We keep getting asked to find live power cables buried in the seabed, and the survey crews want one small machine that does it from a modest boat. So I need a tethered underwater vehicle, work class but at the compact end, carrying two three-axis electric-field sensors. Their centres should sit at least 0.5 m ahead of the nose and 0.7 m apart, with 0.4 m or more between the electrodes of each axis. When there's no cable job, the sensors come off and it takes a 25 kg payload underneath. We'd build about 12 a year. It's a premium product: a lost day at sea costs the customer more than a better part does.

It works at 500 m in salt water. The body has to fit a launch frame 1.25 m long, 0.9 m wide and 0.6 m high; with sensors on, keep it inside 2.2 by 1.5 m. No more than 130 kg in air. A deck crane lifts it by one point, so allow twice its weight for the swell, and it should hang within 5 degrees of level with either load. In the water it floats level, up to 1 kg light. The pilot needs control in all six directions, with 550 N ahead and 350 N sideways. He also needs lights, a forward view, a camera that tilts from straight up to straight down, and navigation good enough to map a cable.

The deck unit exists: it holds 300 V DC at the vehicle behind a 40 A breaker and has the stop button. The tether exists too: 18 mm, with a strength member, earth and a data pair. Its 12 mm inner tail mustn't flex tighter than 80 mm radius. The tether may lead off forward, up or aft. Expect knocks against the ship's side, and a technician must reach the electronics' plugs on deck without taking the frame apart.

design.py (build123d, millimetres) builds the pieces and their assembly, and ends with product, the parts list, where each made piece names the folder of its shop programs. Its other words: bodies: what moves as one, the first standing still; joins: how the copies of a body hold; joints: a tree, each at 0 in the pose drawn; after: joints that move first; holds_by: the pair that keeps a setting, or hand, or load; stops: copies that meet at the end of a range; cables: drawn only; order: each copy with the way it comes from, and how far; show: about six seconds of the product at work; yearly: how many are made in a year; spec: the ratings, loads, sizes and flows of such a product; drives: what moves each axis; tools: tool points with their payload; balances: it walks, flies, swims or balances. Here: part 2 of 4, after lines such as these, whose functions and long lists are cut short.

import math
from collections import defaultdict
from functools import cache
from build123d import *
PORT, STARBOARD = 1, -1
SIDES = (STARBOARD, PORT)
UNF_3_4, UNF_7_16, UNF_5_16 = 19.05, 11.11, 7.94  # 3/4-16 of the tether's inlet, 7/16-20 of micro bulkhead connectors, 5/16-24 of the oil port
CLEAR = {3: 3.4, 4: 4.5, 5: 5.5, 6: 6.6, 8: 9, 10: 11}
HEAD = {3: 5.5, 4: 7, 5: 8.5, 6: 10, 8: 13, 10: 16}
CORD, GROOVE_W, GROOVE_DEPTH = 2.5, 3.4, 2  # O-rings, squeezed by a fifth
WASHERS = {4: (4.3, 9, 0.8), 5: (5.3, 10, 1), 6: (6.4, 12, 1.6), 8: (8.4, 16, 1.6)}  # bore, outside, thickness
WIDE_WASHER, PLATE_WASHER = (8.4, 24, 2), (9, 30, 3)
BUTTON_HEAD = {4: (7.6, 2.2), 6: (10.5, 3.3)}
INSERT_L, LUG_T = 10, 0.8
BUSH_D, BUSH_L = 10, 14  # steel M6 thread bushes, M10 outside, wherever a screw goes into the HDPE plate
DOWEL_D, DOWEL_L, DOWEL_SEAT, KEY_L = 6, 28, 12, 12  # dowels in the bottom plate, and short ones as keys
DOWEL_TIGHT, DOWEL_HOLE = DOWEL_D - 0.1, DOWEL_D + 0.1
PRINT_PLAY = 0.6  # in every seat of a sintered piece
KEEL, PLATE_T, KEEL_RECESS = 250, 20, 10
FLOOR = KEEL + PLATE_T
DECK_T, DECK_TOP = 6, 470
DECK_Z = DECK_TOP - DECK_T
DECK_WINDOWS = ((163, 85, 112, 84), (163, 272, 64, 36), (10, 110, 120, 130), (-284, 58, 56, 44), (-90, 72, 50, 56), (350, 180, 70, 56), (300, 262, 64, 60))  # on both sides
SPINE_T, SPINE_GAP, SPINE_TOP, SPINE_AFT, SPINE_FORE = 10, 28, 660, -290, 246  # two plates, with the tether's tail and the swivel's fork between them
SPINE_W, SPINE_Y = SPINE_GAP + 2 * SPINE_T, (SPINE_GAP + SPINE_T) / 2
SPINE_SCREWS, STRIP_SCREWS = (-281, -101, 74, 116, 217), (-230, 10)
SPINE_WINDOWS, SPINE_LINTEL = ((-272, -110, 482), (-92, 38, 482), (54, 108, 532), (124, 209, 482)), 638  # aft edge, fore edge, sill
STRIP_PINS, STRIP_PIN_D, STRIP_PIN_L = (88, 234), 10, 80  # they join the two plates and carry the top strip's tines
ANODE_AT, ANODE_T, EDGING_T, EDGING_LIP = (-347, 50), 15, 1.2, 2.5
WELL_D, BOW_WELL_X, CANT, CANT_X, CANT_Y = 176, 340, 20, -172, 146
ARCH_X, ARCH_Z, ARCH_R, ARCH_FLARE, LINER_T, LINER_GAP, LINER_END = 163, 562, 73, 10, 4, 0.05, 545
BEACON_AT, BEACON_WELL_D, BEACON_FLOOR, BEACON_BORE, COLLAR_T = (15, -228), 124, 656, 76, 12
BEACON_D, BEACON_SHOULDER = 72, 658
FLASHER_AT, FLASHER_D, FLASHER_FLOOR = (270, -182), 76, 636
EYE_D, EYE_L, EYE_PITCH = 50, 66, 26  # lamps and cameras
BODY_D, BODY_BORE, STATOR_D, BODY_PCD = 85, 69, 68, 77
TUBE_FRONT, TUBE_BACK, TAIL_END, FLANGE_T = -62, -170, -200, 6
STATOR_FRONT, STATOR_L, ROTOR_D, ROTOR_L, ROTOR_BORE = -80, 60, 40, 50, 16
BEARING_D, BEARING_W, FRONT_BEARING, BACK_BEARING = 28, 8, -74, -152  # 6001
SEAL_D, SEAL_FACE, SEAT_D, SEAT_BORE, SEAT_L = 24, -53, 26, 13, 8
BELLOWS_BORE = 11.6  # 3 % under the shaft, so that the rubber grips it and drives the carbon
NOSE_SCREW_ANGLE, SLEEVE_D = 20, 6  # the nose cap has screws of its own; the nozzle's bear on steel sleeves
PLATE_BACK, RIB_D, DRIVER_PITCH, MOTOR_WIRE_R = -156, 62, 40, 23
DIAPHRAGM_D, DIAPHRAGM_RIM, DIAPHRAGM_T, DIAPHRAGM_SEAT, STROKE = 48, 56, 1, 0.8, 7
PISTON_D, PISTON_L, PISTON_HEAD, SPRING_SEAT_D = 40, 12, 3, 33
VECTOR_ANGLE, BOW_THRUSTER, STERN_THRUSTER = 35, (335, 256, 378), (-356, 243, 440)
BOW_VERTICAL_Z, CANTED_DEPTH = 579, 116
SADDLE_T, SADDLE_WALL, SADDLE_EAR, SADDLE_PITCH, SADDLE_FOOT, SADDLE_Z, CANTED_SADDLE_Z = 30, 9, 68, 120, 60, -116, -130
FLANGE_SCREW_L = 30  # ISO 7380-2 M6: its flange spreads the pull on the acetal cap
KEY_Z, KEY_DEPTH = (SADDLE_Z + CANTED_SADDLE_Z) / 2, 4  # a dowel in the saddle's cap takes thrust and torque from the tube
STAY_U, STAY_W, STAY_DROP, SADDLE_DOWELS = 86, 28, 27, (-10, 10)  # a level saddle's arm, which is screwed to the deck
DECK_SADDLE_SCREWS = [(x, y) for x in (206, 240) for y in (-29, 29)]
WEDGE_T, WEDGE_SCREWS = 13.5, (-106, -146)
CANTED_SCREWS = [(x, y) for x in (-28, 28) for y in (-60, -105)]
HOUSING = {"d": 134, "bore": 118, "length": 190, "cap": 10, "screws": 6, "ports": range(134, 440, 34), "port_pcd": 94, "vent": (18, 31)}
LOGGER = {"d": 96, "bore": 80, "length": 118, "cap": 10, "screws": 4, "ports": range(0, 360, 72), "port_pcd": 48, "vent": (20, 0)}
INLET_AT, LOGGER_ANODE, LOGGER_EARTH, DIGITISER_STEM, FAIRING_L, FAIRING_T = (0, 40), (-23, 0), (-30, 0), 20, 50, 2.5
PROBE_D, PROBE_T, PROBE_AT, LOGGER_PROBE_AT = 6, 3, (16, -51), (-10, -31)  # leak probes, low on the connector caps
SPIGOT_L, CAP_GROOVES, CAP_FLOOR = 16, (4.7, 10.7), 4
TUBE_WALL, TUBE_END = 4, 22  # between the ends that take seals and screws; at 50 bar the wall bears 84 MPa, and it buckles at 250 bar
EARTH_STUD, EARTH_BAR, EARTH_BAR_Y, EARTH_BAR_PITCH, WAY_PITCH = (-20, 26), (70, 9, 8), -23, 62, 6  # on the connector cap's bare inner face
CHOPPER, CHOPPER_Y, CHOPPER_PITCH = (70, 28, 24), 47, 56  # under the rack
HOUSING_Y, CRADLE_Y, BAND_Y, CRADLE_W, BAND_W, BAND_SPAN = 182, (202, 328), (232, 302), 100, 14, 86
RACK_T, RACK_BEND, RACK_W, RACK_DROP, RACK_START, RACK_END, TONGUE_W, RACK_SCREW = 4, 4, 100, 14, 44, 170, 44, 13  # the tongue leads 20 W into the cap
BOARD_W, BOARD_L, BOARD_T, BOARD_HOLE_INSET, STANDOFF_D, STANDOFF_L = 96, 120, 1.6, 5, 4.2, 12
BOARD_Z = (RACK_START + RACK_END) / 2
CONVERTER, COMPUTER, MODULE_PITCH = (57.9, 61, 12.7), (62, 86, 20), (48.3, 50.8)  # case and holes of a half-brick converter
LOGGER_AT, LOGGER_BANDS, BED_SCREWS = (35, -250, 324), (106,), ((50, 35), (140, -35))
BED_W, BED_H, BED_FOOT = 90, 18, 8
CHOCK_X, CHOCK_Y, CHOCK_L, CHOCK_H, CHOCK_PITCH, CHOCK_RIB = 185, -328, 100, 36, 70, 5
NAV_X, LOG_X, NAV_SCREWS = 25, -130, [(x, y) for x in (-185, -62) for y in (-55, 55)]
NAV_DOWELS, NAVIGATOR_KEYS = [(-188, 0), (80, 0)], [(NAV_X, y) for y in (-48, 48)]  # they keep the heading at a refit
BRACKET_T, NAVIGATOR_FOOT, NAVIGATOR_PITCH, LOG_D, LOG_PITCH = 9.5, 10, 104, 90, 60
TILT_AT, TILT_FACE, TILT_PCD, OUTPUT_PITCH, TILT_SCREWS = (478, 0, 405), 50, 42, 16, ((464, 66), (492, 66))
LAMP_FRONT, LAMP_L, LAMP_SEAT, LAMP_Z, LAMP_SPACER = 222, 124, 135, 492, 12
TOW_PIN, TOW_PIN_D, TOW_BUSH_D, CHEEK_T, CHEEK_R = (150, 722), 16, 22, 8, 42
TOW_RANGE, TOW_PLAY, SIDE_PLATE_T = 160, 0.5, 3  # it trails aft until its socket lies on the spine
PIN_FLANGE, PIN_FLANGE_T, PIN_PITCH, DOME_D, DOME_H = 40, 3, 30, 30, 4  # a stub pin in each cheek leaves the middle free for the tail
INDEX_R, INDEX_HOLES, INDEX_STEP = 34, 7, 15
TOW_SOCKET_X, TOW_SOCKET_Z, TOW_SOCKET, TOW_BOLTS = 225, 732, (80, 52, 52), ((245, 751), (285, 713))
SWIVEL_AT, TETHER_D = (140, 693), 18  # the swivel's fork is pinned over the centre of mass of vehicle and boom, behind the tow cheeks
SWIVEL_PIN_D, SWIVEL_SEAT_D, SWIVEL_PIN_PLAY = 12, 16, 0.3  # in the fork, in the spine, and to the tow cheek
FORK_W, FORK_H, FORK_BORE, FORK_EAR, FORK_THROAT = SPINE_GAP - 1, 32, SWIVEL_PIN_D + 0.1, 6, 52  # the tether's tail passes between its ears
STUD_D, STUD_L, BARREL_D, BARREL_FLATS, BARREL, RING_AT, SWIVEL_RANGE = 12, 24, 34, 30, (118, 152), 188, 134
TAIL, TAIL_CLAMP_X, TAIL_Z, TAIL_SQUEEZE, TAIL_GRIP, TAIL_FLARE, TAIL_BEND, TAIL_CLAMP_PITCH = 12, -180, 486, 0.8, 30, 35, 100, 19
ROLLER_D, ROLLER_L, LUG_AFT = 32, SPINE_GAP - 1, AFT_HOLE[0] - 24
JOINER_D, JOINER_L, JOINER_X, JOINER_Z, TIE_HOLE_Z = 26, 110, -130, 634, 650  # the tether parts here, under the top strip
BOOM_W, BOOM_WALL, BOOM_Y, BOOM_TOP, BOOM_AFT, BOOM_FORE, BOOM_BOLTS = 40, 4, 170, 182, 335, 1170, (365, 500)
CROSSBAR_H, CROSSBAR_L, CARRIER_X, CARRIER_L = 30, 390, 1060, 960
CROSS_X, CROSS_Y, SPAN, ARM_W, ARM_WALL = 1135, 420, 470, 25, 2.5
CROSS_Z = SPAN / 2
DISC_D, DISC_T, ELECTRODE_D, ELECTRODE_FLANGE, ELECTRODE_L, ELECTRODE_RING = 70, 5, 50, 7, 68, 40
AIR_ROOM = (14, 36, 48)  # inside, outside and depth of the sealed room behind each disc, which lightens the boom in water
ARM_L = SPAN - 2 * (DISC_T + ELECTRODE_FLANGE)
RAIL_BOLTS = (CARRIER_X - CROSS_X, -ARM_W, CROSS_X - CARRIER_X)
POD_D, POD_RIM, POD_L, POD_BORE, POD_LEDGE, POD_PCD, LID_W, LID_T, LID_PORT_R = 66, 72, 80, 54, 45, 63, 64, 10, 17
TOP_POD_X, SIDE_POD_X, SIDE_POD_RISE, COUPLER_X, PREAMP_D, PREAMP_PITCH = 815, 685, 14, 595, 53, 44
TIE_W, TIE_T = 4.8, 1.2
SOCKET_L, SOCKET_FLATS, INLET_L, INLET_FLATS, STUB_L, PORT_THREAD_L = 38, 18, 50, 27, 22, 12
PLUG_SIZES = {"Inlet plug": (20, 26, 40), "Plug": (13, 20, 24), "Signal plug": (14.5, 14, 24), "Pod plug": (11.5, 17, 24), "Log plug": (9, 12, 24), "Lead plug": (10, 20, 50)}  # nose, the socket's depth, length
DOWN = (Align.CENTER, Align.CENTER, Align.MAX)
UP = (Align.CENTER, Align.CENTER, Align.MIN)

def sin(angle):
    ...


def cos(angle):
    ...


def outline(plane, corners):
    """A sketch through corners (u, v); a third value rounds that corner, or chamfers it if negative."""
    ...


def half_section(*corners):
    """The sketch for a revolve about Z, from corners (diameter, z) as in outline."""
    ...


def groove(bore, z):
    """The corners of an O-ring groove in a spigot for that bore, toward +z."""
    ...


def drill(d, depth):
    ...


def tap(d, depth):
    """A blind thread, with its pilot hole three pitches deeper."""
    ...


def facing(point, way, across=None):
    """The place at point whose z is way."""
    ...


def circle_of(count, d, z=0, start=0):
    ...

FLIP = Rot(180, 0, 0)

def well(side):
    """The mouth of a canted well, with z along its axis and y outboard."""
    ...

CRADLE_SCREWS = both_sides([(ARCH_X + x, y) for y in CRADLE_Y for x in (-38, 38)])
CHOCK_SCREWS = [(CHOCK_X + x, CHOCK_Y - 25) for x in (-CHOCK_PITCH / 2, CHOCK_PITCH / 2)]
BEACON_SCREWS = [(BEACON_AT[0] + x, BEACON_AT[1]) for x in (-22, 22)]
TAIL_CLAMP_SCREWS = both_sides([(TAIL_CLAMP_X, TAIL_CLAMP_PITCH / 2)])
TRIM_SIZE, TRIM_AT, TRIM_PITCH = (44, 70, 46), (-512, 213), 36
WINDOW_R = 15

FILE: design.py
def saddle_sketch(ear, *stem):
    """Half a clamp for the thruster's body below v = 0, 1 short of the split, with a stem whose half outline is given."""
    ring = BODY_D / 2 + SADDLE_WALL
    with BuildSketch() as sketch:
        Circle(ring)
        Rectangle(2 * SADDLE_EAR, 2 * ear)
        if stem:
            Polygon(*((-u, v) for u, v in stem), *stem[::-1], align=None)
        fillet([v for v in sketch.vertices() if v.Y < 0 and abs(math.hypot(v.X, v.Y) - ring) < 0.01 or any(abs(abs(v.X) - u) + abs(v.Y - w) < 0.01 for u, w in stem[1:2])], 6)
        Circle(BODY_D / 2, mode=Mode.SUBTRACT)
        with Locations((0, -1)):
            Rectangle(200, 100, align=(Align.CENTER, Align.MIN), mode=Mode.SUBTRACT)
    return sketch.sketch


CLAMP_SCREWS = [facing((x, -1, 0), (0, 1, 0)) for x in (-SADDLE_PITCH / 2, SADDLE_PITCH / 2)]


def standing_saddle(height):
    top, near, far = DECK_Z - FLOOR - height, STAY_U - STAY_W / 2, STAY_U + STAY_W / 2
    with BuildPart() as part:
        extrude(saddle_sketch(STAY_DROP, (20, -40), (20, -height + 30), (SADDLE_FOOT / 2 + 12, -height + 26), (SADDLE_FOOT / 2 + 12, -height)), SADDLE_T / 2, both=True)
        extrude(outline(Plane.XY, [(near - 8, -STAY_DROP), (far, -STAY_DROP, 6), (far, top), (near, top), (near, -1, 6), (near - 8, -1)]), SADDLE_T / 2, both=True)
        with Locations(*CLAMP_SCREWS):
            drill(6, STAY_DROP)
        with Locations(facing((STAY_U, top, 0), (0, 1, 0))):
            drill(CLEAR[6], top + STAY_DROP)
        with Locations(*(facing((x, -height, 0), (0, -1, 0)) for x in (-SADDLE_FOOT / 2, SADDLE_FOOT / 2))):
            tap(8, 21)
        with Locations(*(facing((x, -height, 0), (0, -1, 0)) for x in SADDLE_DOWELS)):
            drill(DOWEL_HOLE, DOWEL_L - DOWEL_SEAT + 1)
    return part.part


def make_bow_saddle():
    return standing_saddle(BOW_THRUSTER[2] - FLOOR)


def make_stern_saddle():
    return standing_saddle(STERN_THRUSTER[2] - FLOOR)


def make_deck_saddle():
    with BuildPart() as part:
        extrude(saddle_sketch(22, (16, -40), (16, -82), (36, -90), (36, -142)), SADDLE_T / 2, both=True)
        with Locations(*CLAMP_SCREWS):
            drill(6, 22)
        with Locations(*((side * SPINE_Y, SPINE_SCREWS[-1] - BOW_WELL_X) for side in SIDES)):
            Hole(5.5)  # over the heads of the spine's screws
        with Locations(*((y, x - BOW_WELL_X) for x, y in DECK_SADDLE_SCREWS)):
            Hole(CLEAR[6] / 2)
    return part.part


def canted_clamp(side):
    return well(side) * Pos(0, 0, CANTED_SADDLE_Z - CANTED_DEPTH)


def make_canted_saddle():
    with BuildPart() as part:
        extrude(saddle_sketch(22, (14, -40), (14, WEDGE_SCREWS[1] - 12)), SADDLE_T / 2, both=True)
        with Locations(*CLAMP_SCREWS):
            drill(6, 22)
        with Locations(*((0, v) for v in WEDGE_SCREWS)):
            Hole(CLEAR[6] / 2)
    return part.part


def make_saddle_wedge():
    seat = Pos(-CANT_X, 0, -DECK_Z) * canted_clamp(STARBOARD) * Pos(0, 0, SADDLE_T / 2)
    outer, inner = ((seat * Pos(0, v, 0)).position for v in (WEDGE_SCREWS[0] + 11, WEDGE_SCREWS[1] - 12))
    with BuildPart() as part:
        with Locations((0, -82, 0)):
            Box(76, 72, WEDGE_T, align=DOWN)
        fillet(part.edges().filter_by(Axis.Z), 6)
        extrude(outline(Plane.YZ, [(outer.Y, outer.Z), (-122, 0), (-50, 0), (-50, -WEDGE_T), (inner.Y, inner.Z)]), 14, both=True)
        with Locations(*CANTED_SCREWS):
            drill(CLEAR[5], WEDGE_T)
        with Locations(*(seat * Pos(0, v, 0) * FLIP for v in WEDGE_SCREWS)):
            drill(7, INSERT_L)
            drill(CLEAR[6], INSERT_L + 3)
    return part.part


CAP_KEY = facing((0, -BODY_D / 2 - SADDLE_WALL, KEY_Z - SADDLE_Z), (0, 1, 0))


def make_saddle_cap():
    with BuildPart() as part:
        extrude(saddle_sketch(12), SADDLE_T / 2, both=True)
        with Locations(*CLAMP_SCREWS):
            drill(CLEAR[6], 11)
        with Locations(CAP_KEY * FLIP):
            drill(DOWEL_TIGHT, SADDLE_WALL + 1)
    return part.part


# ---- Pressure housings
# The tubes' ends, the caps' seats and inner faces, and the anodes' seats are masked from the anodising, and one screw of each cap has a toothed washer or lug

def cap_screws(size, z):
    return circle_of(size["screws"], (size["d"] + size["bore"]) / 2, z, 180 / size["screws"])


def ports(size, z):
    return [Rot(0, 0, angle) * Pos(size["port_pcd"] / 2, 0, z) for angle in size["ports"]]


def outside(size, point):
    """A place on a cap's outer face."""
    return Pos(*point, -size["cap"]) * FLIP


def housing_tube(size):
    d, bore, length, waist = size["d"], size["bore"], size["length"], size["d"] - 2 * TUBE_WALL
    with BuildPart() as part:
        revolve(half_section((bore, 0, -1), (d, 0, -0.3), (d, length, -0.3), (bore, length, -1), (bore, length - TUBE_END), (waist, length - TUBE_END), (waist, TUBE_END), (bore, TUBE_END)))
        with Locations(*cap_screws(size, size["length"]), *(p * FLIP for p in cap_screws(size, 0))):
            tap(4, 12)
    return part.part


def end_cap(size, hollow):
    spigot = size["bore"] - 0.1
    inside = [(spigot - 16, SPIGOT_L, -0.5), (spigot - 16, CAP_FLOOR), (0, CAP_FLOOR)] if hollow else [(0, SPIGOT_L)]
    with BuildPart() as part:
        revolve(half_section((0, -size["cap"]), (size["d"], -size["cap"], -0.5), (size["d"], 0, -0.3), (spigot, 0), *(c for z in CAP_GROOVES for c in groove(size["bore"], z)), (spigot, SPIGOT_L, -1), *inside))
        with Locations(*cap_screws(size, 0)):
            drill(CLEAR[4], size["cap"])
        with Locations(*circle_of(2, (size["d"] + size["bore"]) / 2)):
            drill(4, size["cap"])  # two of the cap's screws, turned in here, jack it off the tube
        if hollow:
            with Locations(outside(size, size["vent"])):
                drill(UNF_7_16, size["cap"] + CAP_FLOOR)
    return part.part


def connector_cap(size):
    with BuildPart() as part:
        add(end_cap(size, False))
        with Locations(*(p * FLIP for p in ports(size, -size["cap"]))):
            drill(UNF_7_16, 15)
            drill(9.9, size["cap"] + SPIGOT_L)
    return part.part


def make_housing_tube():
    return housing_tube(HOUSING)


def make_blind_cap():
    return end_cap(HOUSING, True)


RACK_SCREWS = [(-RACK_SCREW, 6), (RACK_SCREW, 6)]
EARTH_BAR_SCREWS = [(way * EARTH_BAR_PITCH / 2, EARTH_BAR_Y) for way in (-1, 1)]


def make_connector_cap():
    with BuildPart() as part:
        add(connector_cap(HOUSING))
        with Locations(outside(HOUSING, INLET_AT)):
            drill(UNF_3_4, 16)
            drill(17.5, HOUSING["cap"] + SPIGOT_L)
        with Locations(outside(HOUSING, (0, 0))):
            tap(4, 8)
        with Locations(*((x, y, SPIGOT_L) for x, y in RACK_SCREWS + EARTH_BAR_SCREWS)):
            tap(4, 11)
        with Locations((*EARTH_STUD, SPIGOT_L)):
            tap(6, 14)
    return part.part


def make_logger_tube():
    return housing_tube(LOGGER)


def make_logger_blind_cap():
    with BuildPart() as part:
        add(end_cap(LOGGER, True))
        with Locations(outside(LOGGER, (0, 0)), outside(LOGGER, LOGGER_ANODE)):
            tap(4, 8)
    return part.part


def make_logger_connector_cap():
    with BuildPart() as part:
        add(connector_cap(LOGGER))
        with Locations((0, 0, SPIGOT_L)):
            tap(6, 11)
        with Locations((*LOGGER_EARTH, SPIGOT_L)):
            tap(4, 13)
    return part.part


FAIRING_SEAT = 5


def make_logger_fairing():
    # The edge of the bow thruster's jet passes it; it floods through its notches and its nose
    radius = LOGGER["d"] / 2
    with BuildPart() as part:
        for inset, mode in ((0, Mode.ADD), (FAIRING_T, Mode.SUBTRACT)):
            revolve(half_section((0, 0), (2 * (radius - inset), 0), (2 * (radius - inset), FAIRING_L - inset, 40 - inset), (0, FAIRING_L - inset)), mode=mode)
        Cylinder(6, FAIRING_L - 1, align=UP)
        with Locations((0, 0, FAIRING_L)):
            CounterBoreHole(CLEAR[4] / 2, 4.75, FAIRING_L - FAIRING_SEAT)
        with Locations(*circle_of(4, 30, FAIRING_L)):
            drill(6, 3 * FAIRING_T)
        with Locations(*cap_screws(LOGGER, 0)):
            Box(12, 9, 6, align=UP, mode=Mode.SUBTRACT)
    return part.part


BOARD_HOLES = [(x * (BOARD_W / 2 - BOARD_HOLE_INSET), y * (BOARD_L / 2 - BOARD_HOLE_INSET)) for x in (-1, 1) for y in (-1, 1)]
MODULE_SCREWS = [(x * MODULE_PITCH[0] / 2, y * MODULE_PITCH[1] / 2) for x in (-1, 1) for y in (-1, 1)]
CHOPPER_SCREWS = [(way * CHOPPER_PITCH / 2, CHOPPER_Y) for way in (-1, 1)]
RACK_FACE = facing((0, -RACK_DROP, BOARD_Z), (0, 1, 0), (1, 0, 0))  # the tray's underside
FLANGE_TOP = 16


def make_rack():
    low, top = -RACK_DROP, -RACK_DROP + RACK_T
    with BuildPart() as part:
        extrude(outline(Plane.YZ, [(FLANGE_TOP, SPIGOT_L), (low, SPIGOT_L, RACK_BEND + RACK_T), (low, RACK_START), (top, RACK_START), (top, SPIGOT_L + RACK_T, RACK_BEND), (FLANGE_TOP, SPIGOT_L + RACK_T)]), TONGUE_W / 2, both=True)
        with BuildSketch(Plane(RACK_FACE)):
            RectangleRounded(RACK_W, RACK_END - RACK_START, 3)
            with Locations(*BOARD_HOLES):
                Circle(STANDOFF_D / 2, mode=Mode.SUBTRACT)
            with Locations(*MODULE_SCREWS, *CHOPPER_SCREWS):
                Circle(CLEAR[3] / 2, mode=Mode.SUBTRACT)
        extrude(amount=RACK_T)
        with Locations(*((x, y, SPIGOT_L + RACK_T) for x, y in RACK_SCREWS)):
            drill(CLEAR[4], RACK_T)
    return part.part


def rack_board():
    with BuildPart() as part:
        with BuildSketch():
            Rectangle(BOARD_W, BOARD_L)
            with Locations(*BOARD_HOLES):
                Circle(3.2 / 2, mode=Mode.SUBTRACT)
        extrude(amount=BOARD_T)
    return part.part


def make_power_board():
    return rack_board()


def make_control_board():
    return rack_board()


def make_cradle():
    height = ARCH_Z - DECK_TOP
    with BuildPart() as part:
        with BuildSketch():
            with Locations((0, -height)):
                Rectangle(CRADLE_W, 44, align=(Align.CENTER, Align.MIN))
            Circle(HOUSING["d"] / 2, mode=Mode.SUBTRACT)
        extrude(amount=SADDLE_T / 2, both=True)
        with Locations(*(facing((x - ARCH_X, -height, 0), (0, -1, 0)) for x, _ in CRADLE_SCREWS[:2])):
            tap(6, 17)
    return part.part


def make_logger_bed():
    # Its foot reaches out to the chock, and the band passes through it
    x0, y0, z = LOGGER_AT
    with BuildPart() as part:
        with BuildSketch(Plane.YZ.offset(x0 - LOGGER["cap"])):
            Rectangle(BED_W, BED_H, align=(Align.CENTER, Align.MIN))
            Rectangle(y0 - CHOCK_Y - PRINT_PLAY, BED_FOOT, align=(Align.MAX, Align.MIN))
            with Locations((0, z - FLOOR)):
                Circle(LOGGER["d"] / 2, mode=Mode.SUBTRACT)
        extrude(amount=LOGGER["length"] + 2 * LOGGER["cap"])
        with Locations(*((x, 0, 0) for x in LOGGER_BANDS)):
            Box(BAND_W + 2, BED_W, 3, align=UP, mode=Mode.SUBTRACT)
        with Locations(*((x, -BED_W / 2, 0) for x in LOGGER_BANDS)):
            Box(BAND_W + 2, 8, BED_FOOT, align=(Align.CENTER, Align.MAX, Align.MIN), mode=Mode.SUBTRACT)
        with Locations(*((x, y, BED_H) for x, y in BED_SCREWS)):
            CounterBoreHole(CLEAR[6] / 2, 6.5, BED_H - BED_FOOT)
    return part.part


def make_chock():
    with BuildPart() as part:
        extrude(outline(Plane.YZ, [(0, 0), (0, CHOCK_H, 3), (-10, CHOCK_H, 3), (-13, 12, 4), (-37, 12, 3), (-37, 0)]), CHOCK_L / 2, both=True)
        for end in (-CHOCK_L / 2, CHOCK_L / 2 - CHOCK_RIB):
            extrude(outline(Plane.YZ.offset(end), [(-5, 6), (-5, CHOCK_H - 8), (-12, CHOCK_H - 8), (-33, 12), (-33, 6)]), CHOCK_RIB)
        extrude(outline(Plane.XZ, [(-CHOCK_L / 2, 0), (CHOCK_L / 2, 0), (CHOCK_L / 2, CHOCK_H, 7), (-CHOCK_L / 2, CHOCK_H, 7)]), 40, mode=Mode.INTERSECT)
        with Locations(*((x - CHOCK_X, y - CHOCK_Y, 12) for x, y in CHOCK_SCREWS)):
            CounterBoreHole(CLEAR[6] / 2, 6.5, 4)
        with Locations((-CHOCK_PITCH / 2 + 8, 0, CHOCK_H)):
            Box(10, 40, 16, align=DOWN, mode=Mode.SUBTRACT)  # a strap's notch
    return part.part


# ---- Instrument mounts

NAVIGATOR_SCREWS = [(NAV_X + x * NAVIGATOR_PITCH / 2, y * NAVIGATOR_PITCH / 2) for x in (-1, 1) for y in (-1, 1)]
LOG_SCREWS = [(LOG_X, y) for y in (-LOG_PITCH / 2, LOG_PITCH / 2)]


def make_navigation_plate():
    with BuildPart() as part:
        with BuildSketch():
            with Locations((-52, 0)):
                RectangleRounded(294, 136, 14)
            for d, points in {6: NAVIGATOR_SCREWS + NAVIGATOR_KEYS, DOWEL_HOLE: NAV_DOWELS, CLEAR[6]: NAV_SCREWS + LOG_SCREWS, 22: [(LOG_X, 0)], 70: [(NAV_X, 0)], 76: [((LOG_X + NAV_X) / 2 - 18, 0)]}.items():
                with Locations(*points):
                    Circle(d / 2, mode=Mode.SUBTRACT)
        extrude(amount=DECK_T)
    return part.part


TILT_FRAME = facing((TILT_AT[0], TILT_FACE, TILT_AT[2]), (0, -1, 0), (1, 0, 0))  # the actuator's face, with y up


def make_tilt_bracket():
    top = DECK_Z - TILT_AT[2]
    with BuildPart() as part:
        with BuildSketch():
            Circle(28)
            Rectangle(56, top, align=(Align.CENTER, Align.MIN))
            Circle(14, mode=Mode.SUBTRACT)
            with PolarLocations(TILT_PCD / 2, 4, 45):
                Circle(CLEAR[4] / 2, mode=Mode.SUBTRACT)
        extrude(amount=8)
        extrude(outline(Plane.YZ, [(top, 0), (top, -28), (top - BRACKET_T, -28), (top - BRACKET_T, -5), (top - BRACKET_T - 5, 0)]), 28, both=True)
        with Locations(*(facing((x - TILT_AT[0], top, TILT_FACE - y), (0, 1, 0)) for x, y in TILT_SCREWS)):
            drill(CLEAR[5], BRACKET_T)
    return part.part


OUTPUT_L = 14


def make_camera_arm():
    shelf = -EYE_D / 2
    with BuildPart() as part:
        extrude(outline(Plane.XY.offset(OUTPUT_L), [(-21, shelf - 6), (21, shelf - 6), (15, 14, 12), (-15, 14, 12)]), 6)
        extrude(outline(Plane.XZ.offset(-shelf), [(-20, OUTPUT_L + 3), (20, OUTPUT_L + 3), (20, TILT_FACE + 9, 8), (-20, TILT_FACE + 9, 8)]), 6)
        with Locations(*circle_of(2, OUTPUT_PITCH, OUTPUT_L + 6)):
            drill(CLEAR[4], 6)
        with Locations(*(facing((x, shelf, TILT_FACE), (0, 1, 0)) for x in (-EYE_PITCH / 2, EYE_PITCH / 2))):
            drill(CLEAR[5], 6)
    return part.part


def make_lamp_spacer():
    with BuildPart() as part:
        with BuildSketch():
            with Locations((EYE_D / 2 + LAMP_SPACER, 0)):
                Rectangle(LAMP_SPACER + 4, 30, align=(Align.MAX, Align.CENTER))
            Circle(EYE_D / 2, mode=Mode.SUBTRACT)
        extrude(amount=EYE_PITCH / 2 + 9, both=True)
        with Locations(*(facing((EYE_D / 2 + LAMP_SPACER, 0, z), (1, 0, 0)) for z in (-EYE_PITCH / 2, EYE_PITCH / 2))):
            drill(CLEAR[5], 20)
    return part.part

# ---- Tow arm

def wrapped(rounds, more=0):
    """The sketch that a taut line makes round circles (x, y, radius), given anticlockwise, each grown by more."""
    rounds = [(Vector(x, y), r + more) for x, y, r in rounds]
    touches = []
    for (a, ra), (b, rb) in zip(rounds, rounds[1:] + rounds[:1]):
        normal = (b - a).normalized().rotate(Axis.Z, -math.degrees(math.acos((ra - rb) / (b - a).length)))
        touches.append((a + normal * ra, b + normal * rb))
    with BuildSketch() as sketch:
        with BuildLine():
            for (start, end), (onward, _) in zip(touches, touches[1:] + touches[:1]):
                Line(start, end)
                if (end - onward).length > 0.001:
                    TangentArc(end, onward, tangent=end - start)
        make_face()
    return sketch.sketch


def make_tow_cheek():
    x, z = TOW_PIN
    with BuildPart() as part:
        with BuildSketch():
            add(wrapped([(x, z, CHEEK_R), (296, 712, 12), (328, 724, 8), (328, 736, 8), (300, 750, 12), (245, 755, 12)]))
            with Locations(TOW_PIN):
                Circle(TOW_PIN_D / 2, mode=Mode.SUBTRACT)
                with GridLocations(PIN_PITCH, PIN_PITCH, 2, 2):
                    Circle(4 / 2, mode=Mode.SUBTRACT)
                with PolarLocations(INDEX_R, INDEX_HOLES, 180 - INDEX_STEP * (INDEX_HOLES - 1) / 2, INDEX_STEP * INDEX_HOLES):
                    Circle(CLEAR[4] / 2, mode=Mode.SUBTRACT)
            with Locations(*TOW_BOLTS):
                Circle(CLEAR[6] / 2, mode=Mode.SUBTRACT)
        extrude(amount=CHEEK_T)
    return part.part


def make_tow_side_plate():
    with BuildPart() as part:
        with BuildSketch():
            add(wrapped([(208, 712, 8), (294, 712, 8), (326, 725, 6), (326, 735, 6), (298, 750, 8), (208, 754, 8)]))
            with Locations(*TOW_BOLTS):
                Circle(CLEAR[6] / 2, mode=Mode.SUBTRACT)
        extrude(amount=SIDE_PLATE_T)
    return part.part


def make_tow_socket():
    length = TOW_SOCKET[0]
    with BuildPart() as part:
        Box(*TOW_SOCKET, align=(Align.MIN, Align.CENTER, Align.CENTER))
        with Locations(facing((0, 0, 0), (-1, 0, 0))):
            drill(24, 50)  # the strength member is potted here
            drill(20, length)
        with Locations(*(facing((x - TOW_SOCKET_X, side * TOW_SOCKET[1] / 2, z - TOW_SOCKET_Z), (0, side, 0)) for x, z in TOW_BOLTS for side in SIDES)):
            tap(6, 16)
    return part.part


TOW_GRIP = TOW_SOCKET[1] + 2 * CHEEK_T


def make_tow_pin():
    d, end = TOW_PIN_D - 0.04, (SPINE_GAP - TOW_GRIP) / 2 + TOW_PLAY
    with BuildPart() as part:
        with BuildSketch():
            Rectangle(PIN_FLANGE, PIN_FLANGE)
            with GridLocations(PIN_PITCH, PIN_PITCH, 2, 2):
                Circle(CLEAR[4] / 2, mode=Mode.SUBTRACT)
        extrude(amount=PIN_FLANGE_T)
        revolve(half_section((0, end), (d, end, -0.8), (d, 0), (0, 0)))
        with BuildSketch(Plane.XZ):
            with BuildLine():
                TangentArc((0, PIN_FLANGE_T + DOME_H), (DOME_D / 2, PIN_FLANGE_T), tangent=(1, 0))
                Polyline((DOME_D / 2, PIN_FLANGE_T), (0, PIN_FLANGE_T), (0, PIN_FLANGE_T + DOME_H))
            make_face()
        revolve()
    return part.part


def make_tow_bush():
    flange = (TOW_SOCKET[1] - SPINE_W) / 2 - TOW_PLAY
    with BuildPart() as part:
        revolve(half_section((TOW_PIN_D + 0.2, -9.5, -0.3), (TOW_BUSH_D + 0.05, -9.5, -0.6), (TOW_BUSH_D + 0.05, 0), (38, 0), (38, flange, -0.5), (TOW_PIN_D + 0.2, flange, -0.5)))
    return part.part


def make_swivel_fork():
    # Along z from its pins; the swivel's stud is screwed into its end with high-strength thread locker, which also keeps the sea out
    length = BARREL[0]
    with BuildPart() as part:
        with BuildSketch(Plane.XZ):
            Circle(FORK_H / 2)
            Rectangle(FORK_H, length, align=(Align.CENTER, Align.MIN))
            Circle(FORK_BORE / 2, mode=Mode.SUBTRACT)
        extrude(amount=FORK_W / 2, both=True)
        with BuildSketch(Plane.YZ):
            SlotOverall(2 * FORK_THROAT, FORK_W - 2 * FORK_EAR, rotation=90)
        extrude(amount=FORK_H, both=True, mode=Mode.SUBTRACT)
        with Locations((0, 0, length)):
            tap(STUD_D, STUD_L + 3)
    return part.part


def make_swivel_pin():
    # One through each spine plate into an ear of the fork; it is shut in between that ear and the tow cheek
    nose, seat, end = SWIVEL_PIN_D - 0.04, SWIVEL_SEAT_D - 0.04, (TOW_SOCKET[1] - FORK_W) / 2 - SWIVEL_PIN_PLAY
    with BuildPart() as part:
        revolve(half_section((0, -FORK_EAR), (nose, -FORK_EAR, -0.5), (nose, 0), (seat, 0, -0.5), (seat, end, -0.5), (0, end)))
    return part.part


def make_tail_roller():
    # It keeps the tail off the strip's pin and the throat of the swivel's fork
    with BuildPart() as part:
        revolve(half_section((STRIP_PIN_D + 0.3, 0, -0.5), (ROLLER_D, 0, -0.5), (ROLLER_D, ROLLER_L, -0.5), (STRIP_PIN_D + 0.3, ROLLER_L, -0.5)))
    return part.part


def make_tail_clamp():
    # One of two halves; the mouth is flared to the tail's least bend
    radius, grip, mouth = (TAIL - TAIL_SQUEEZE) / 2, TAIL_GRIP / 2, TAIL_GRIP / 2 + TAIL_FLARE
    flare = radius + TAIL_BEND - math.sqrt(TAIL_BEND ** 2 - TAIL_FLARE ** 2)
    with BuildPart() as part:
        with Locations((-grip, 0, 0)):
            Box(grip + mouth, ROLLER_L, TAIL_Z - DECK_TOP, align=(Align.MIN, Align.CENTER, Align.MAX))
        with BuildSketch():
            with BuildLine():
                Polyline((mouth, flare), (mouth, 0), (-grip, 0), (-grip, radius + 1), (3 - grip, radius), (grip, radius))
                TangentArc((grip, radius), (mouth, flare), tangent=(1, 0))
            make_face()
        revolve(axis=Axis.X, mode=Mode.SUBTRACT)
        with Locations(*((0, y) for _, y in TAIL_CLAMP_SCREWS)):
            Hole(CLEAR[4] / 2)
    return part.part


# ---- Boom and sensors

def box_tube(start, end, width, height, wall, upright=(), level=()):
    """Square tube along X, with M8 bolt holes at the x given, along Z and along Y."""
    with BuildPart() as part:
        with BuildSketch(Plane.YZ.offset(start)):
            RectangleRounded(width, height, wall)
            Rectangle(width - 2 * wall, height - 2 * wall, mode=Mode.SUBTRACT)
        extrude(amount=end - start)
        for holes, way in ((upright, (0, 0, 1)), (level, (0, 1, 0))):
            for x in holes:
                with Locations(facing((x, 0, 0), way)):
                    Hole(CLEAR[8] / 2)
    return part.part


def make_boom_tube():
    return box_tube(BOOM_AFT, BOOM_FORE, BOOM_W, BOOM_W, BOOM_WALL, (*BOOM_BOLTS, CARRIER_X, CROSS_X))


def make_crossbar():
    return box_tube(-CROSSBAR_L / 2, CROSSBAR_L / 2, BOOM_W, CROSSBAR_H, BOOM_WALL, (-BOOM_Y, BOOM_Y))


def make_carrier():
    return box_tube(-CARRIER_L / 2, CARRIER_L / 2, ARM_W, ARM_W, ARM_WALL, [side * y for side in SIDES for y in (BOOM_Y, CROSS_Y + ARM_W)])


def make_cross_rail():
    return box_tube(-ARM_L / 2, ARM_L / 2, ARM_W, ARM_W, ARM_WALL, RAIL_BOLTS, (0,))


def make_cross_arm():
    return box_tube(-ARM_L / 2, ARM_L / 2, ARM_W, ARM_W, ARM_WALL, (-ARM_W,), (0,))


BOOM_CORE_W, BOOM_FOAM_W, BOOM_CORE_END = BOOM_W - 2 * BOOM_WALL - 0.4, BOOM_W - 2 * BOOM_WALL - 0.5, BOOM_BOLTS[1] + 20


def boom_filling(start, end, bolts, width, height):
    with BuildPart() as part:
        with Locations((start, 0, 0)):
            Box(end - start, width, height, align=(Align.MIN, Align.CENTER, Align.CENTER))
        with Locations(*((x, 0, 0) for x in bolts)):
            Hole(CLEAR[8] / 2)
    return part.part


def make_boom_core():
    # Solid glass-fibre bar, bonded in with epoxy that fills its gap: the two steel bolts clamp the tube through solid material
    return boom_filling(BOOM_AFT, BOOM_CORE_END, BOOM_BOLTS, BOOM_CORE_W, BOOM_CORE_W)


def make_boom_float():
    # It lifts 0.4 kg of the boom's weight in water
    return boom_filling(BOOM_CORE_END + 2, BOOM_FORE - 15, (CARRIER_X, CROSS_X), BOOM_FOAM_W, BOOM_FOAM_W)


CROSSBAR_FOAM_H = BOOM_FOAM_W - BOOM_W + CROSSBAR_H


def make_crossbar_float():
    return boom_filling(10 - CROSSBAR_L / 2, CROSSBAR_L / 2 - 10, (-BOOM_Y, BOOM_Y), BOOM_FOAM_W, CROSSBAR_FOAM_H)


ARM_CORE_W, ARM_CORE_INSET = ARM_W - 2 * ARM_WALL - 0.5, 25


def arm_filling(length, upright, level=()):
    # The foam in carrier, rails and arms lifts 0.8 kg more
    with BuildPart() as part:
        Box(length - 2 * ARM_CORE_INSET, ARM_CORE_W, ARM_CORE_W)
        with Locations(*(Pos(x, 0, 0) for x in upright), *(facing((x, 0, 0), (0, 1, 0)) for x in level)):
            Hole(CLEAR[8] / 2)
    return part.part


def make_arm_float():
    return arm_filling(ARM_L, RAIL_BOLTS, (0,))


def make_carrier_float():
    return arm_filling(2 * (CROSS_Y + ARM_W) + ARM_CORE_INSET, (-BOOM_Y, BOOM_Y))


def make_boom_spacer():
    with BuildPart() as part:
        Box(BOOM_W, BOOM_W, KEEL - BOOM_TOP, align=UP)
        Hole(CLEAR[8] / 2)
    return part.part


BLOCK_H, COLLAR_GRIP = CROSS_Z - 1.5 * ARM_W - BOOM_TOP, 8


def make_carrier_block():
    with BuildPart() as part:
        with Locations((0, 0, -10)):
            Box(ARM_W + 16, BOOM_W + 14, BLOCK_H + 20, align=UP)
        fillet(part.edges().filter_by(Axis.Z), 3)
        Box(100, BOOM_W + PRINT_PLAY, 20, align=DOWN, mode=Mode.SUBTRACT)
        with Locations((0, 0, BLOCK_H)):
            Box(ARM_W + PRINT_PLAY, 100, 20, align=UP, mode=Mode.SUBTRACT)
        Hole(CLEAR[8] / 2)
    return part.part


def make_cross_collar():
    # Two crossed channels that keep the cross from turning on its one bolt
    side, channel = ARM_W + 14, ARM_W + PRINT_PLAY
    with BuildPart() as part:
        Box(side, side, 2 * COLLAR_GRIP)
        fillet(part.edges().filter_by(Axis.Z), 3)
        Box(channel, side, COLLAR_GRIP, align=DOWN, mode=Mode.SUBTRACT)
        Box(side, channel, COLLAR_GRIP, align=UP, mode=Mode.SUBTRACT)
    return part.part


def make_electrode_body():
    with BuildPart() as part:
        with BuildSketch(Plane.XY.offset(-DISC_T)):
            RectangleRounded(DISC_D, DISC_D, 12)
            with PolarLocations(DISC_D / 2 + 4, 4, 45):
                Circle(CLEAR[4] / 2, mode=Mode.SUBTRACT)
        extrude(amount=-ELECTRODE_FLANGE)
        with Locations((0, 0, -DISC_T)):
            Cylinder(ELECTRODE_D / 2, ELECTRODE_L - DISC_T, align=DOWN)
            drill(8, 18)
            drill(6.8, ELECTRODE_L)
        with BuildSketch(Plane.XY.offset(-DISC_T)):
            Circle((ELECTRODE_RING + CORD + GROOVE_W) / 2)
            Circle((ELECTRODE_RING + CORD - GROOVE_W) / 2, mode=Mode.SUBTRACT)
        extrude(amount=-GROOVE_DEPTH, mode=Mode.SUBTRACT)
        with BuildSketch(Plane.XY.offset(-DISC_T)):
            Circle(AIR_ROOM[1] / 2)
            Circle(AIR_ROOM[0] / 2, mode=Mode.SUBTRACT)
        extrude(amount=-AIR_ROOM[2], mode=Mode.SUBTRACT)
        with Locations(Pos(0, 0, -ELECTRODE_L) * FLIP):
            drill(UNF_7_16, 15)
            drill(9.9, 21)
    return part.part


DISC_STEM, JACK_D, JACK_L, BANANA_L = 15, 2, 8, 12  # the stem takes a 2 mm banana plug, which turns in it while the connector is screwed in


def make_electrode_disc():
    with BuildPart() as part:
        revolve(half_section((0, 0), (DISC_D, 0, -1.5), (DISC_D, -DISC_T), (6.2, -DISC_T), (6.2, -DISC_T - 3), (8, -DISC_T - 3), (8, -DISC_T - DISC_STEM, -0.8), (0, -DISC_T - DISC_STEM)))
        with Locations(Pos(0, 0, -DISC_T - DISC_STEM) * FLIP):
            drill(JACK_D, JACK_L)
    return part.part


def make_pod_body():
    with BuildPart() as part:
        revolve(half_section((UNF_7_16, 0), (POD_RIM, 0, -1.5), (POD_RIM, 10), (POD_D, 10), (POD_D, POD_L - 16), (POD_RIM, POD_L - 16), (POD_RIM, POD_L, -0.3), (POD_BORE, POD_L, -0.8),
                             (POD_BORE, POD_LEDGE), (34, POD_LEDGE), (34, 12), (UNF_7_16, 12)))
        with Locations(*circle_of(4, POD_PCD, POD_L, 45)):
            tap(3, 9)
        with Locations(*circle_of(2, PREAMP_PITCH, POD_LEDGE)):
            tap(3, 8)
    return part.part


LID_PORTS = circle_of(4, 2 * LID_PORT_R, LID_T)


def make_pod_lid():
    with BuildPart() as part:
        with BuildSketch():
            RectangleRounded(LID_W, LID_W, 8)
        extrude(amount=LID_T)
        revolve(half_section((0, 0), (0, -10), (POD_BORE - 0.1, -10, -1), *groove(POD_BORE, -5), (POD_BORE - 0.1, 0)))
        with Locations(*circle_of(4, POD_PCD, LID_T, 45)):
            drill(CLEAR[3], LID_T)
        with Locations(*LID_PORTS):
            drill(UNF_7_16, LID_T + 10)
    return part.part


def make_preamplifier_board():
    with BuildPart() as part:
        with BuildSketch():
            Circle(PREAMP_D / 2)
            with PolarLocations(PREAMP_PITCH / 2, 2):
                Circle(3.2 / 2, mode=Mode.SUBTRACT)
        extrude(amount=BOARD_T)
    return part.part


# ---- Bought parts

def cap_screw(d, length):
    with BuildPart() as part:
        revolve(half_section((0, -length), (d, -length, -0.1 * d), (d, 0), (HEAD[d], 0), (HEAD[d], d, -0.1 * d), (0, d)))
        with BuildSketch(Plane.XY.offset(d)):
            RegularPolygon(0.4 * d, 6, major_radius=False)
        extrude(amount=-0.55 * d, mode=Mode.SUBTRACT)
    return part.part


def make_flange_screw():
    with BuildPart() as part:
        revolve(half_section((0, -FLANGE_SCREW_L), (6, -FLANGE_SCREW_L, -0.6), (6, 0), (13.6, 0), (13.6, 1.2), (10, 1.2), (10, 3.3, 2), (0, 3.3)))
        with BuildSketch(Plane.XY.offset(3.3)):
            RegularPolygon(2, 6, major_radius=False)
        extrude(amount=-2.1, mode=Mode.SUBTRACT)
    return part.part


def button_screw(d, length):
    across, height = BUTTON_HEAD[d]
    with BuildPart() as part:
        revolve(half_section((0, -length), (d, -length, -0.1 * d), (d, 0), (across, 0), (across, height, 0.8 * height), (0, height)))
        extrude(hexagon(0.65 * d, height), -0.6 * height, mode=Mode.SUBTRACT)
    return part.part


def hexagon(across_flats, z):
    with BuildSketch(Plane.XY.offset(z)) as sketch:
        RegularPolygon(across_flats / 2, 6, major_radius=False)
    return sketch.sketch


def hex_bolt(length):
    with BuildPart() as part:
        extrude(hexagon(13, 0), 5.3)
        Cylinder(4, length, align=DOWN)
    return part.part


def lock_nut():
    d, flats, metal, height = 8, 13, 6.8, 9.2
    with BuildPart() as part:
        extrude(hexagon(flats, 0), metal)
        Cylinder(0.45 * flats, height, align=UP)
        Hole(d / 2)
    return part.part


def ring(bore, outside, width):
    with BuildPart() as part:
        Cylinder(outside / 2, width, align=UP)
        Hole(bore / 2)
    return part.part


def make_plate_washer():
    bore, side, thickness = PLATE_WASHER
    with BuildPart() as part:
        Box(side, side, thickness, align=UP)
        Hole(bore / 2)
    return part.part


def make_nozzle_sleeve():
    bore, flange, thickness = WASHERS[4]
    with BuildPart() as part:
        revolve(half_section((bore, -FLANGE_T), (SLEEVE_D, -FLANGE_T), (SLEEVE_D, 0), (flange, 0), (flange, thickness), (bore, thickness)))
    return part.part


def o_ring(bore):
    with BuildPart() as part:
        Torus((bore + CORD) / 2, CORD / 2)
    return part.part


def make_threaded_insert():
    with BuildPart() as part:
        Cylinder(3.5, INSERT_L, align=DOWN)
        Hole(3)
    return part.part


def dowel(d, length):
    with BuildPart() as part:
        revolve(half_section((0, 0), (d, 0, -0.1 * d), (d, length, -0.1 * d), (0, length)))
    return part.part


def make_diaphragm():
    t, wall, fold = DIAPHRAGM_T, DIAPHRAGM_D - 0.1, -DIAPHRAGM_T - STROKE
    with BuildPart() as part:
        revolve(half_section((0, 0), (PISTON_D + 2 * t, 0, 2.5), (PISTON_D + 2 * t, fold + t, 0.9), (wall - 2 * t, fold + t, 0.9), (wall - 2 * t, 0, 1.5), (DIAPHRAGM_RIM, 0),
                             (DIAPHRAGM_RIM, -t), (wall, -t), (wall, fold, 1.9), (PISTON_D, fold, 1.9), (PISTON_D, -t, 1.5), (0, -t)))
    return part.part


def make_thread_bush():
    with BuildPart() as part:
        Cylinder(BUSH_D / 2, BUSH_L, align=DOWN)
        Hole(3)
    return part.part


def make_edging():
    _, _, w, h = DECK_WINDOWS[0]
    with BuildPart() as part:
        with BuildSketch(Plane.XY.offset(-EDGING_T)):
            RectangleRounded(w + 2 * EDGING_LIP, h + 2 * EDGING_LIP, WINDOW_R + EDGING_LIP)
            RectangleRounded(w - 2 * EDGING_T, h - 2 * EDGING_T, WINDOW_R - EDGING_T, mode=Mode.SUBTRACT)
        extrude(amount=DECK_T + 2 * EDGING_T)
        with BuildSketch():
            Rectangle(2 * w, 2 * h)
            RectangleRounded(w, h, WINDOW_R, mode=Mode.SUBTRACT)
        extrude(amount=DECK_T, mode=Mode.SUBTRACT)
    return part.part


def make_stator():
    back = STATOR_FRONT - STATOR_L
    with BuildPart() as part:
        revolve(half_section((ROTOR_D + 1.2, back), (STATOR_D - 0.05, back, -0.5), (STATOR_D - 0.05, STATOR_FRONT, -0.5), (ROTOR_D + 1.2, STATOR_FRONT)))
    return part.part


def make_seal_head():
    back = FRONT_BEARING + BEARING_W  # it stands on the bearing's inner ring, and its spring presses the carbon on the seat
    with BuildPart() as part:
        revolve(half_section((BELLOWS_BORE, back, -0.5), (17, back), (17, back + 1), (SEAL_D, back + 1), (SEAL_D, SEAL_FACE - 4), (19, SEAL_FACE - 2), (19, SEAL_FACE), (14, SEAL_FACE), (14, SEAL_FACE - 4), (BELLOWS_BORE, SEAL_FACE - 4)))
    return part.part


def make_motor_driver():
    with BuildPart() as part:
        with BuildSketch(Plane.XY.offset(PLATE_BACK)):
            Circle(27)
            with PolarLocations(MOTOR_WIRE_R + 4, 2):
                SlotCenterToCenter(8, 9, mode=Mode.SUBTRACT)
            with PolarLocations(DRIVER_PITCH / 2, 2, 90):
                Circle(CLEAR[3] / 2, mode=Mode.SUBTRACT)
        extrude(amount=-8)
        with Locations((0, 0, PLATE_BACK - 8)):
            Box(22, 26, 7, align=DOWN)
    return part.part


def earth_lug(d):
    with BuildPart() as part:
        with BuildSketch():
            Circle(d)
            Rectangle(2 * d + 1, 3, align=(Align.MIN, Align.CENTER))
            Circle(d / 2 + 0.1, mode=Mode.SUBTRACT)
        extrude(amount=LUG_T)
    return part.part


EARTH_WAYS = [WAY_PITCH * k for k in range(-4, 5)]


def make_earth_bar():
    with BuildPart() as part:
        Box(*EARTH_BAR, align=UP)
        with Locations(*((x, 0) for x, _ in EARTH_BAR_SCREWS)):
            Hole(CLEAR[4] / 2)
        with Locations(*((x, 0, EARTH_BAR[2]) for x in EARTH_WAYS)):
            drill(2.5, 5)
    return part.part


def make_banana_plug():
    with BuildPart() as part:
        revolve(half_section((0, -BANANA_L), (5, -BANANA_L), (5, 0), (JACK_D, 0), (JACK_D, JACK_L - 1, -0.3), (0, JACK_L - 1)))
    return part.part


def make_oil_valve():
    with BuildPart() as part:
        extrude(hexagon(12, 0), 4)
        Cylinder(UNF_5_16 / 2, 10, align=DOWN)
    return part.part


def socket(kind, thread=UNF_7_16, flats=SOCKET_FLATS, length=SOCKET_L):
    """Its body is thinner than its hexagon, so that a deep socket spanner passes over it."""
    (nose, depth, _), body = PLUG_SIZES[kind], flats - 0.5
    with BuildPart() as part:
        revolve(half_section((0, -PORT_THREAD_L), (thread, -PORT_THREAD_L, -0.8), (thread, 0), (body - 3, 0), (body - 3, 7), (body, 7, -1), (body, length, -0.6), (nose, length), (nose, length - depth), (0, length - depth)))
        extrude(hexagon(flats, 0), 5)
    return part.part


def plug(kind):
    nose, depth, length = PLUG_SIZES[kind]
    body, neck = max(nose + 3, 15.5), max(nose - 4, 9)
    with BuildPart() as part:
        revolve(half_section((0, -depth + 2), (nose, -depth + 2, -1), (nose, 0), (body, 0), (body, 0.45 * length), (neck, length), (0, length)))
    return part.part


def port_fitting(thread, flats, hexagon_h, length):
    """A stopper or sensor that is screwed into a port."""
    with BuildPart() as part:
        revolve(half_section((0, -PORT_THREAD_L), (thread, -PORT_THREAD_L, -0.8), (thread, 0), (flats - 1, 0), (flats - 1, length, -1), (0, length)))
        extrude(hexagon(flats, 0), hexagon_h)
    return part.part


def make_leak_probe():
    with BuildPart() as part:
        Cylinder(PROBE_D / 2, PROBE_T, align=UP)
    return part.part


def make_tether_coupler():
    half, d = JOINER_L / 2, JOINER_D
    with BuildPart() as part:
        revolve(half_section((0, -half), (16, -half), (d, 20 - half), (d, -16), (d - 4, -15), (d - 4, -13), (d, -12), (d, half - 20), (16, half), (0, half)))
    return part.part


def make_coupler():
    with BuildPart() as part:
        revolve(half_section((0, 0), (12, 0), (22, 8), (22, 48), (17, 50), (17, 52), (22, 54), (22, 76), (10, 100), (0, 100)))
    return part.part


def module(width, length, height, screws=MODULE_SCREWS):
    with BuildPart() as part:
        Box(width, length, height, align=DOWN)
        with Locations(*screws):
            drill(3, 8)
    return part.part


CHOPPER_HOLES = [(x, 0) for x, _ in CHOPPER_SCREWS]


def make_digitiser():
    with BuildPart() as part:
        revolve(half_section((0, -9), (6, -9, -0.6), (6, 0), (14, 0), (14, DIGITISER_STEM), (68, DIGITISER_STEM), (68, 82), (0, 82)))
    return part.part


def outlet(place, kind="Signal plug"):
    """The socket that an instrument comes with."""
    with Locations(place):
        Cylinder((SOCKET_FLATS - 0.5) / 2, STUB_L, align=UP)
    with Locations(place * Pos(0, 0, STUB_L)):
        drill(*PLUG_SIZES[kind][:2])


def eye(length, seat, stub, moulded=False):
    """The case of a lamp or camera that looks along z from z = 0, with two M5 holes on +x about z = -seat, and a socket or a moulded lead."""
    with BuildPart() as part:
        revolve(half_section((0, -length), (EYE_D, -length, -1.5), (EYE_D, 0, -1), (EYE_D - 10, 0), (EYE_D - 10, -4), (0, -4)))
        with Locations(*eye_screws(seat, EYE_D / 2)):
            drill(5, 10)
        if moulded:
            with Locations(stub):
                Cylinder(6, 10, align=UP)
        else:
            outlet(stub)
    return part.part


def eye_screws(seat, x):
    return [facing((x, 0, z - seat), (1, 0, 0)) for z in (-EYE_PITCH / 2, EYE_PITCH / 2)]


REAR_STUB, LAMP_STUB, SIDE_STUB = Pos(0, 0, -EYE_L) * FLIP, Pos(0, 0, -LAMP_L) * FLIP, facing((0, -EYE_D / 2 + 2, -EYE_L / 2), (0, -1, 0))


def make_window():
    with BuildPart() as part:
        revolve(half_section((0, -4), (EYE_D - 10, -4), (EYE_D - 10, 1, 4), (0, 1)))
    return part.part


ACTUATOR_STUB = facing((-24, 0, -30), (-1, 0, 0))


def make_tilt_actuator():
    with BuildPart() as part:
        revolve(half_section((0, -44), (52, -44, -3), (52, 0, -0.5), (20.1, 0), (20.1, -16), (0, -16)))
        with Locations(*circle_of(4, TILT_PCD, 0, 45)):
            drill(4, 10)
        outlet(ACTUATOR_STUB)
    return part.part


def make_tilt_output():
    with BuildPart() as part:
        revolve(half_section((0, -15.9), (20, -15.9), (20, 0.2), (26, 0.2), (26, OUTPUT_L, -0.5), (0, OUTPUT_L)))
        with Locations(*circle_of(2, OUTPUT_PITCH, OUTPUT_L)):
            drill(4, 9)
    return part.part


NAVIGATOR_STUBS = [facing((x * 54, 0, 70), (x, 0, 0)) for x in (1, -1)]


def make_navigator():
    with BuildPart() as part:
        with BuildSketch():
            RectangleRounded(NAVIGATOR_PITCH + 20, NAVIGATOR_PITCH + 20, 10)
            with GridLocations(NAVIGATOR_PITCH, NAVIGATOR_PITCH, 2, 2):
                Circle(CLEAR[6] / 2, mode=Mode.SUBTRACT)
        extrude(amount=NAVIGATOR_FOOT)
        revolve(half_section((0, NAVIGATOR_FOOT), (112, NAVIGATOR_FOOT), (112, 125, 6), (0, 125)))
        outlet(NAVIGATOR_STUBS[0])
        outlet(NAVIGATOR_STUBS[1], "Log plug")
        with Locations(*(Pos(x - NAV_X, y, 0) * FLIP for x, y in NAVIGATOR_KEYS)):
            drill(DOWEL_HOLE, KEY_L - DECK_T + 1)
    return part.part


def make_velocity_log():
    # Its moulded lead ends in a plug that passes the plate's hole
    with BuildPart() as part:
        revolve(half_section((0, -26), (LOG_D, -26, -4), (LOG_D, 0), (16, 0), (16, 20), (0, 20)))
        with Locations(*((0, y) for _, y in LOG_SCREWS)):
            drill(6, 12)
        with Locations(*(p * FLIP for p in circle_of(4, 46, -26))):
            drill(26, 1)
    return part.part


def make_beacon():
    shoulder = BEACON_SHOULDER - DECK_TOP
    with BuildPart() as part:
        revolve(half_section((0, 0), (64, 0, -1), (64, shoulder), (BEACON_D, shoulder), (BEACON_D, 212), (70, 213), (70, 215), (71, 216), (68, 280, 6), (0, 280)))
        with Locations(*(facing((34 * cos(a), 34 * sin(a), 246), (cos(a), sin(a), 0)) for a in (-58, 62, 182))):
            Cylinder(18, 22, mode=Mode.SUBTRACT)
        with Locations(*(Pos(x - BEACON_AT[0], 0, 0) * FLIP for x, _ in BEACON_SCREWS)):
            drill(5, 12)
        outlet(FLIP)
    return part.part


def make_flasher():
    with BuildPart() as part:
        revolve(half_section((0, 0), (FLASHER_D - 0.3, 0, -1), (FLASHER_D - 0.3, 28), (FLASHER_D - 6, 28), (FLASHER_D - 6, 14), (40, 14), (40, 22, 7), (0, 22)))
    return part.part


def make_swivel():
    # Stud and barrel, along z from the fork's pins
    start, end = BARREL
    with BuildPart() as part:
        revolve(half_section((0, start - STUD_L), (STUD_D, start - STUD_L, -1), (STUD_D, start), (BARREL_D, start, -1), (BARREL_D, end, -1), (14.2, end), (14.2, end - 14), (22.4, end - 14), (22.4, end - 23), (0, end - 23)))
        with Locations(*((0, side * BARREL_FLATS, start) for side in SIDES)):
            Box(BARREL_D, BARREL_FLATS, 10, align=UP, mode=Mode.SUBTRACT)
    return part.part


def make_swivel_ring():
    end = BARREL[1]
    with BuildPart() as part:
        revolve(half_section((0, end - 22), (22, end - 22), (22, end - 14.1), (14, end - 14.1), (14, end + 0.3), (26, end + 0.3), (26, end + 14, 5), (0, end + 14)))
        with Locations(Pos(0, 0, RING_AT) * Rot(0, 90, 0)):
            Torus(28, 5)
    return part.part


def make_bend_restrictor():
    with BuildPart() as part:
        revolve(half_section((TETHER_D + 0.4, -20), (20, -20), (20, 0), (36, 0), (36, 12), (24, 42), (TETHER_D + 0.4, 42)))
    return part.part


def make_trim_weight():
    with BuildPart() as part:
        Box(*TRIM_SIZE, align=UP)
        fillet(part.edges().filter_by(Axis.Z), 8)
        with Locations((0, -TRIM_PITCH / 2), (0, TRIM_PITCH / 2)):
            Hole(CLEAR[6] / 2)
    return part.part


def strap(rounds, width, thickness, lock):
    """A tie or band drawn tight round the circles given, with its lock at the place given."""
    with BuildPart() as part:
        extrude(wrapped(rounds, thickness), width / 2, both=True)
        with Locations(lock):
            Box(4 * thickness + 2, 2 * width if width < 10 else 1.4 * width, width)
        extrude(wrapped(rounds, 0.01), width, both=True, mode=Mode.SUBTRACT)
    return part.part


def tie(radius, gap, tube, corner_radius, drop=0):
    """A cable tie round a round body and the square tube that lies gap from its axis, toward +x."""
    x, y = gap + tube - corner_radius, tube / 2 - corner_radius
    near = [(gap + corner_radius, -y - drop, corner_radius)] if drop else []
    return strap([(0, 0, radius), *near, (x, -y - drop, corner_radius), (x, y - drop, corner_radius)], TIE_W, TIE_T, Pos(-radius - 1, 0, 0))


def make_coupler_tie():
    x, y = 11 + BOOM_WALL, BOOM_W / 2 - BOOM_WALL
    far = x + BOOM_W - 2 * BOOM_WALL
    return strap([(0, 0, 11), (x, -y, BOOM_WALL), (far, -y, BOOM_WALL), (far, y, BOOM_WALL), (x, y, BOOM_WALL)], TIE_W, TIE_T, Pos(-12, 0, 0))


def make_tether_tie():
    radius = JOINER_D / 2
    return strap([(0, 0, radius), (radius + SPINE_T, SPINE_LINTEL - JOINER_Z, 0.1), (radius + SPINE_T, radius + 1, 0.1)], TIE_W, TIE_T, Rot(0, 0, -90) * Pos(radius + 1, 0, 0))


def make_housing_band():
    low = DECK_Z - ARCH_Z
    return strap([(0, 0, HOUSING["d"] / 2), (-BAND_SPAN / 2 - 0.2, low, 0.1), (BAND_SPAN / 2 + 0.2, low, 0.1)], BAND_W, 0.8, Pos(0, low - 2, 0) * Rot(0, 0, 90))

def make_logger_band():
    low, radius = FLOOR + 3 - LOGGER_AT[2], LOGGER["d"] / 2
    return strap([(0, 0, radius), (-BED_W / 2, low, 0.1), (BED_W / 2, low, 0.1)], BAND_W, 0.8, Rot(0, 0, 150) * Pos(radius + 1, 0, 0))


# ---- Where each copy goes, and in which order
# Screws in metal go in with thread locker, nuts have a nylon insert, and the nylon bolts are drawn to 1.5 N m only.
# Threaded inserts are melted in with an iron

PLACES, JOINS, BODIES, PLUGS = defaultdict(list), [], defaultdict(list), {}


def direction(place, way=(0, 0, 1)):
    return [round(v, 6) for v in (place * Pos(*way)).position - place.position]


def join(kind, copies, *others):
    JOINS.extend([copy, other, kind] for copy in copies for other in others)
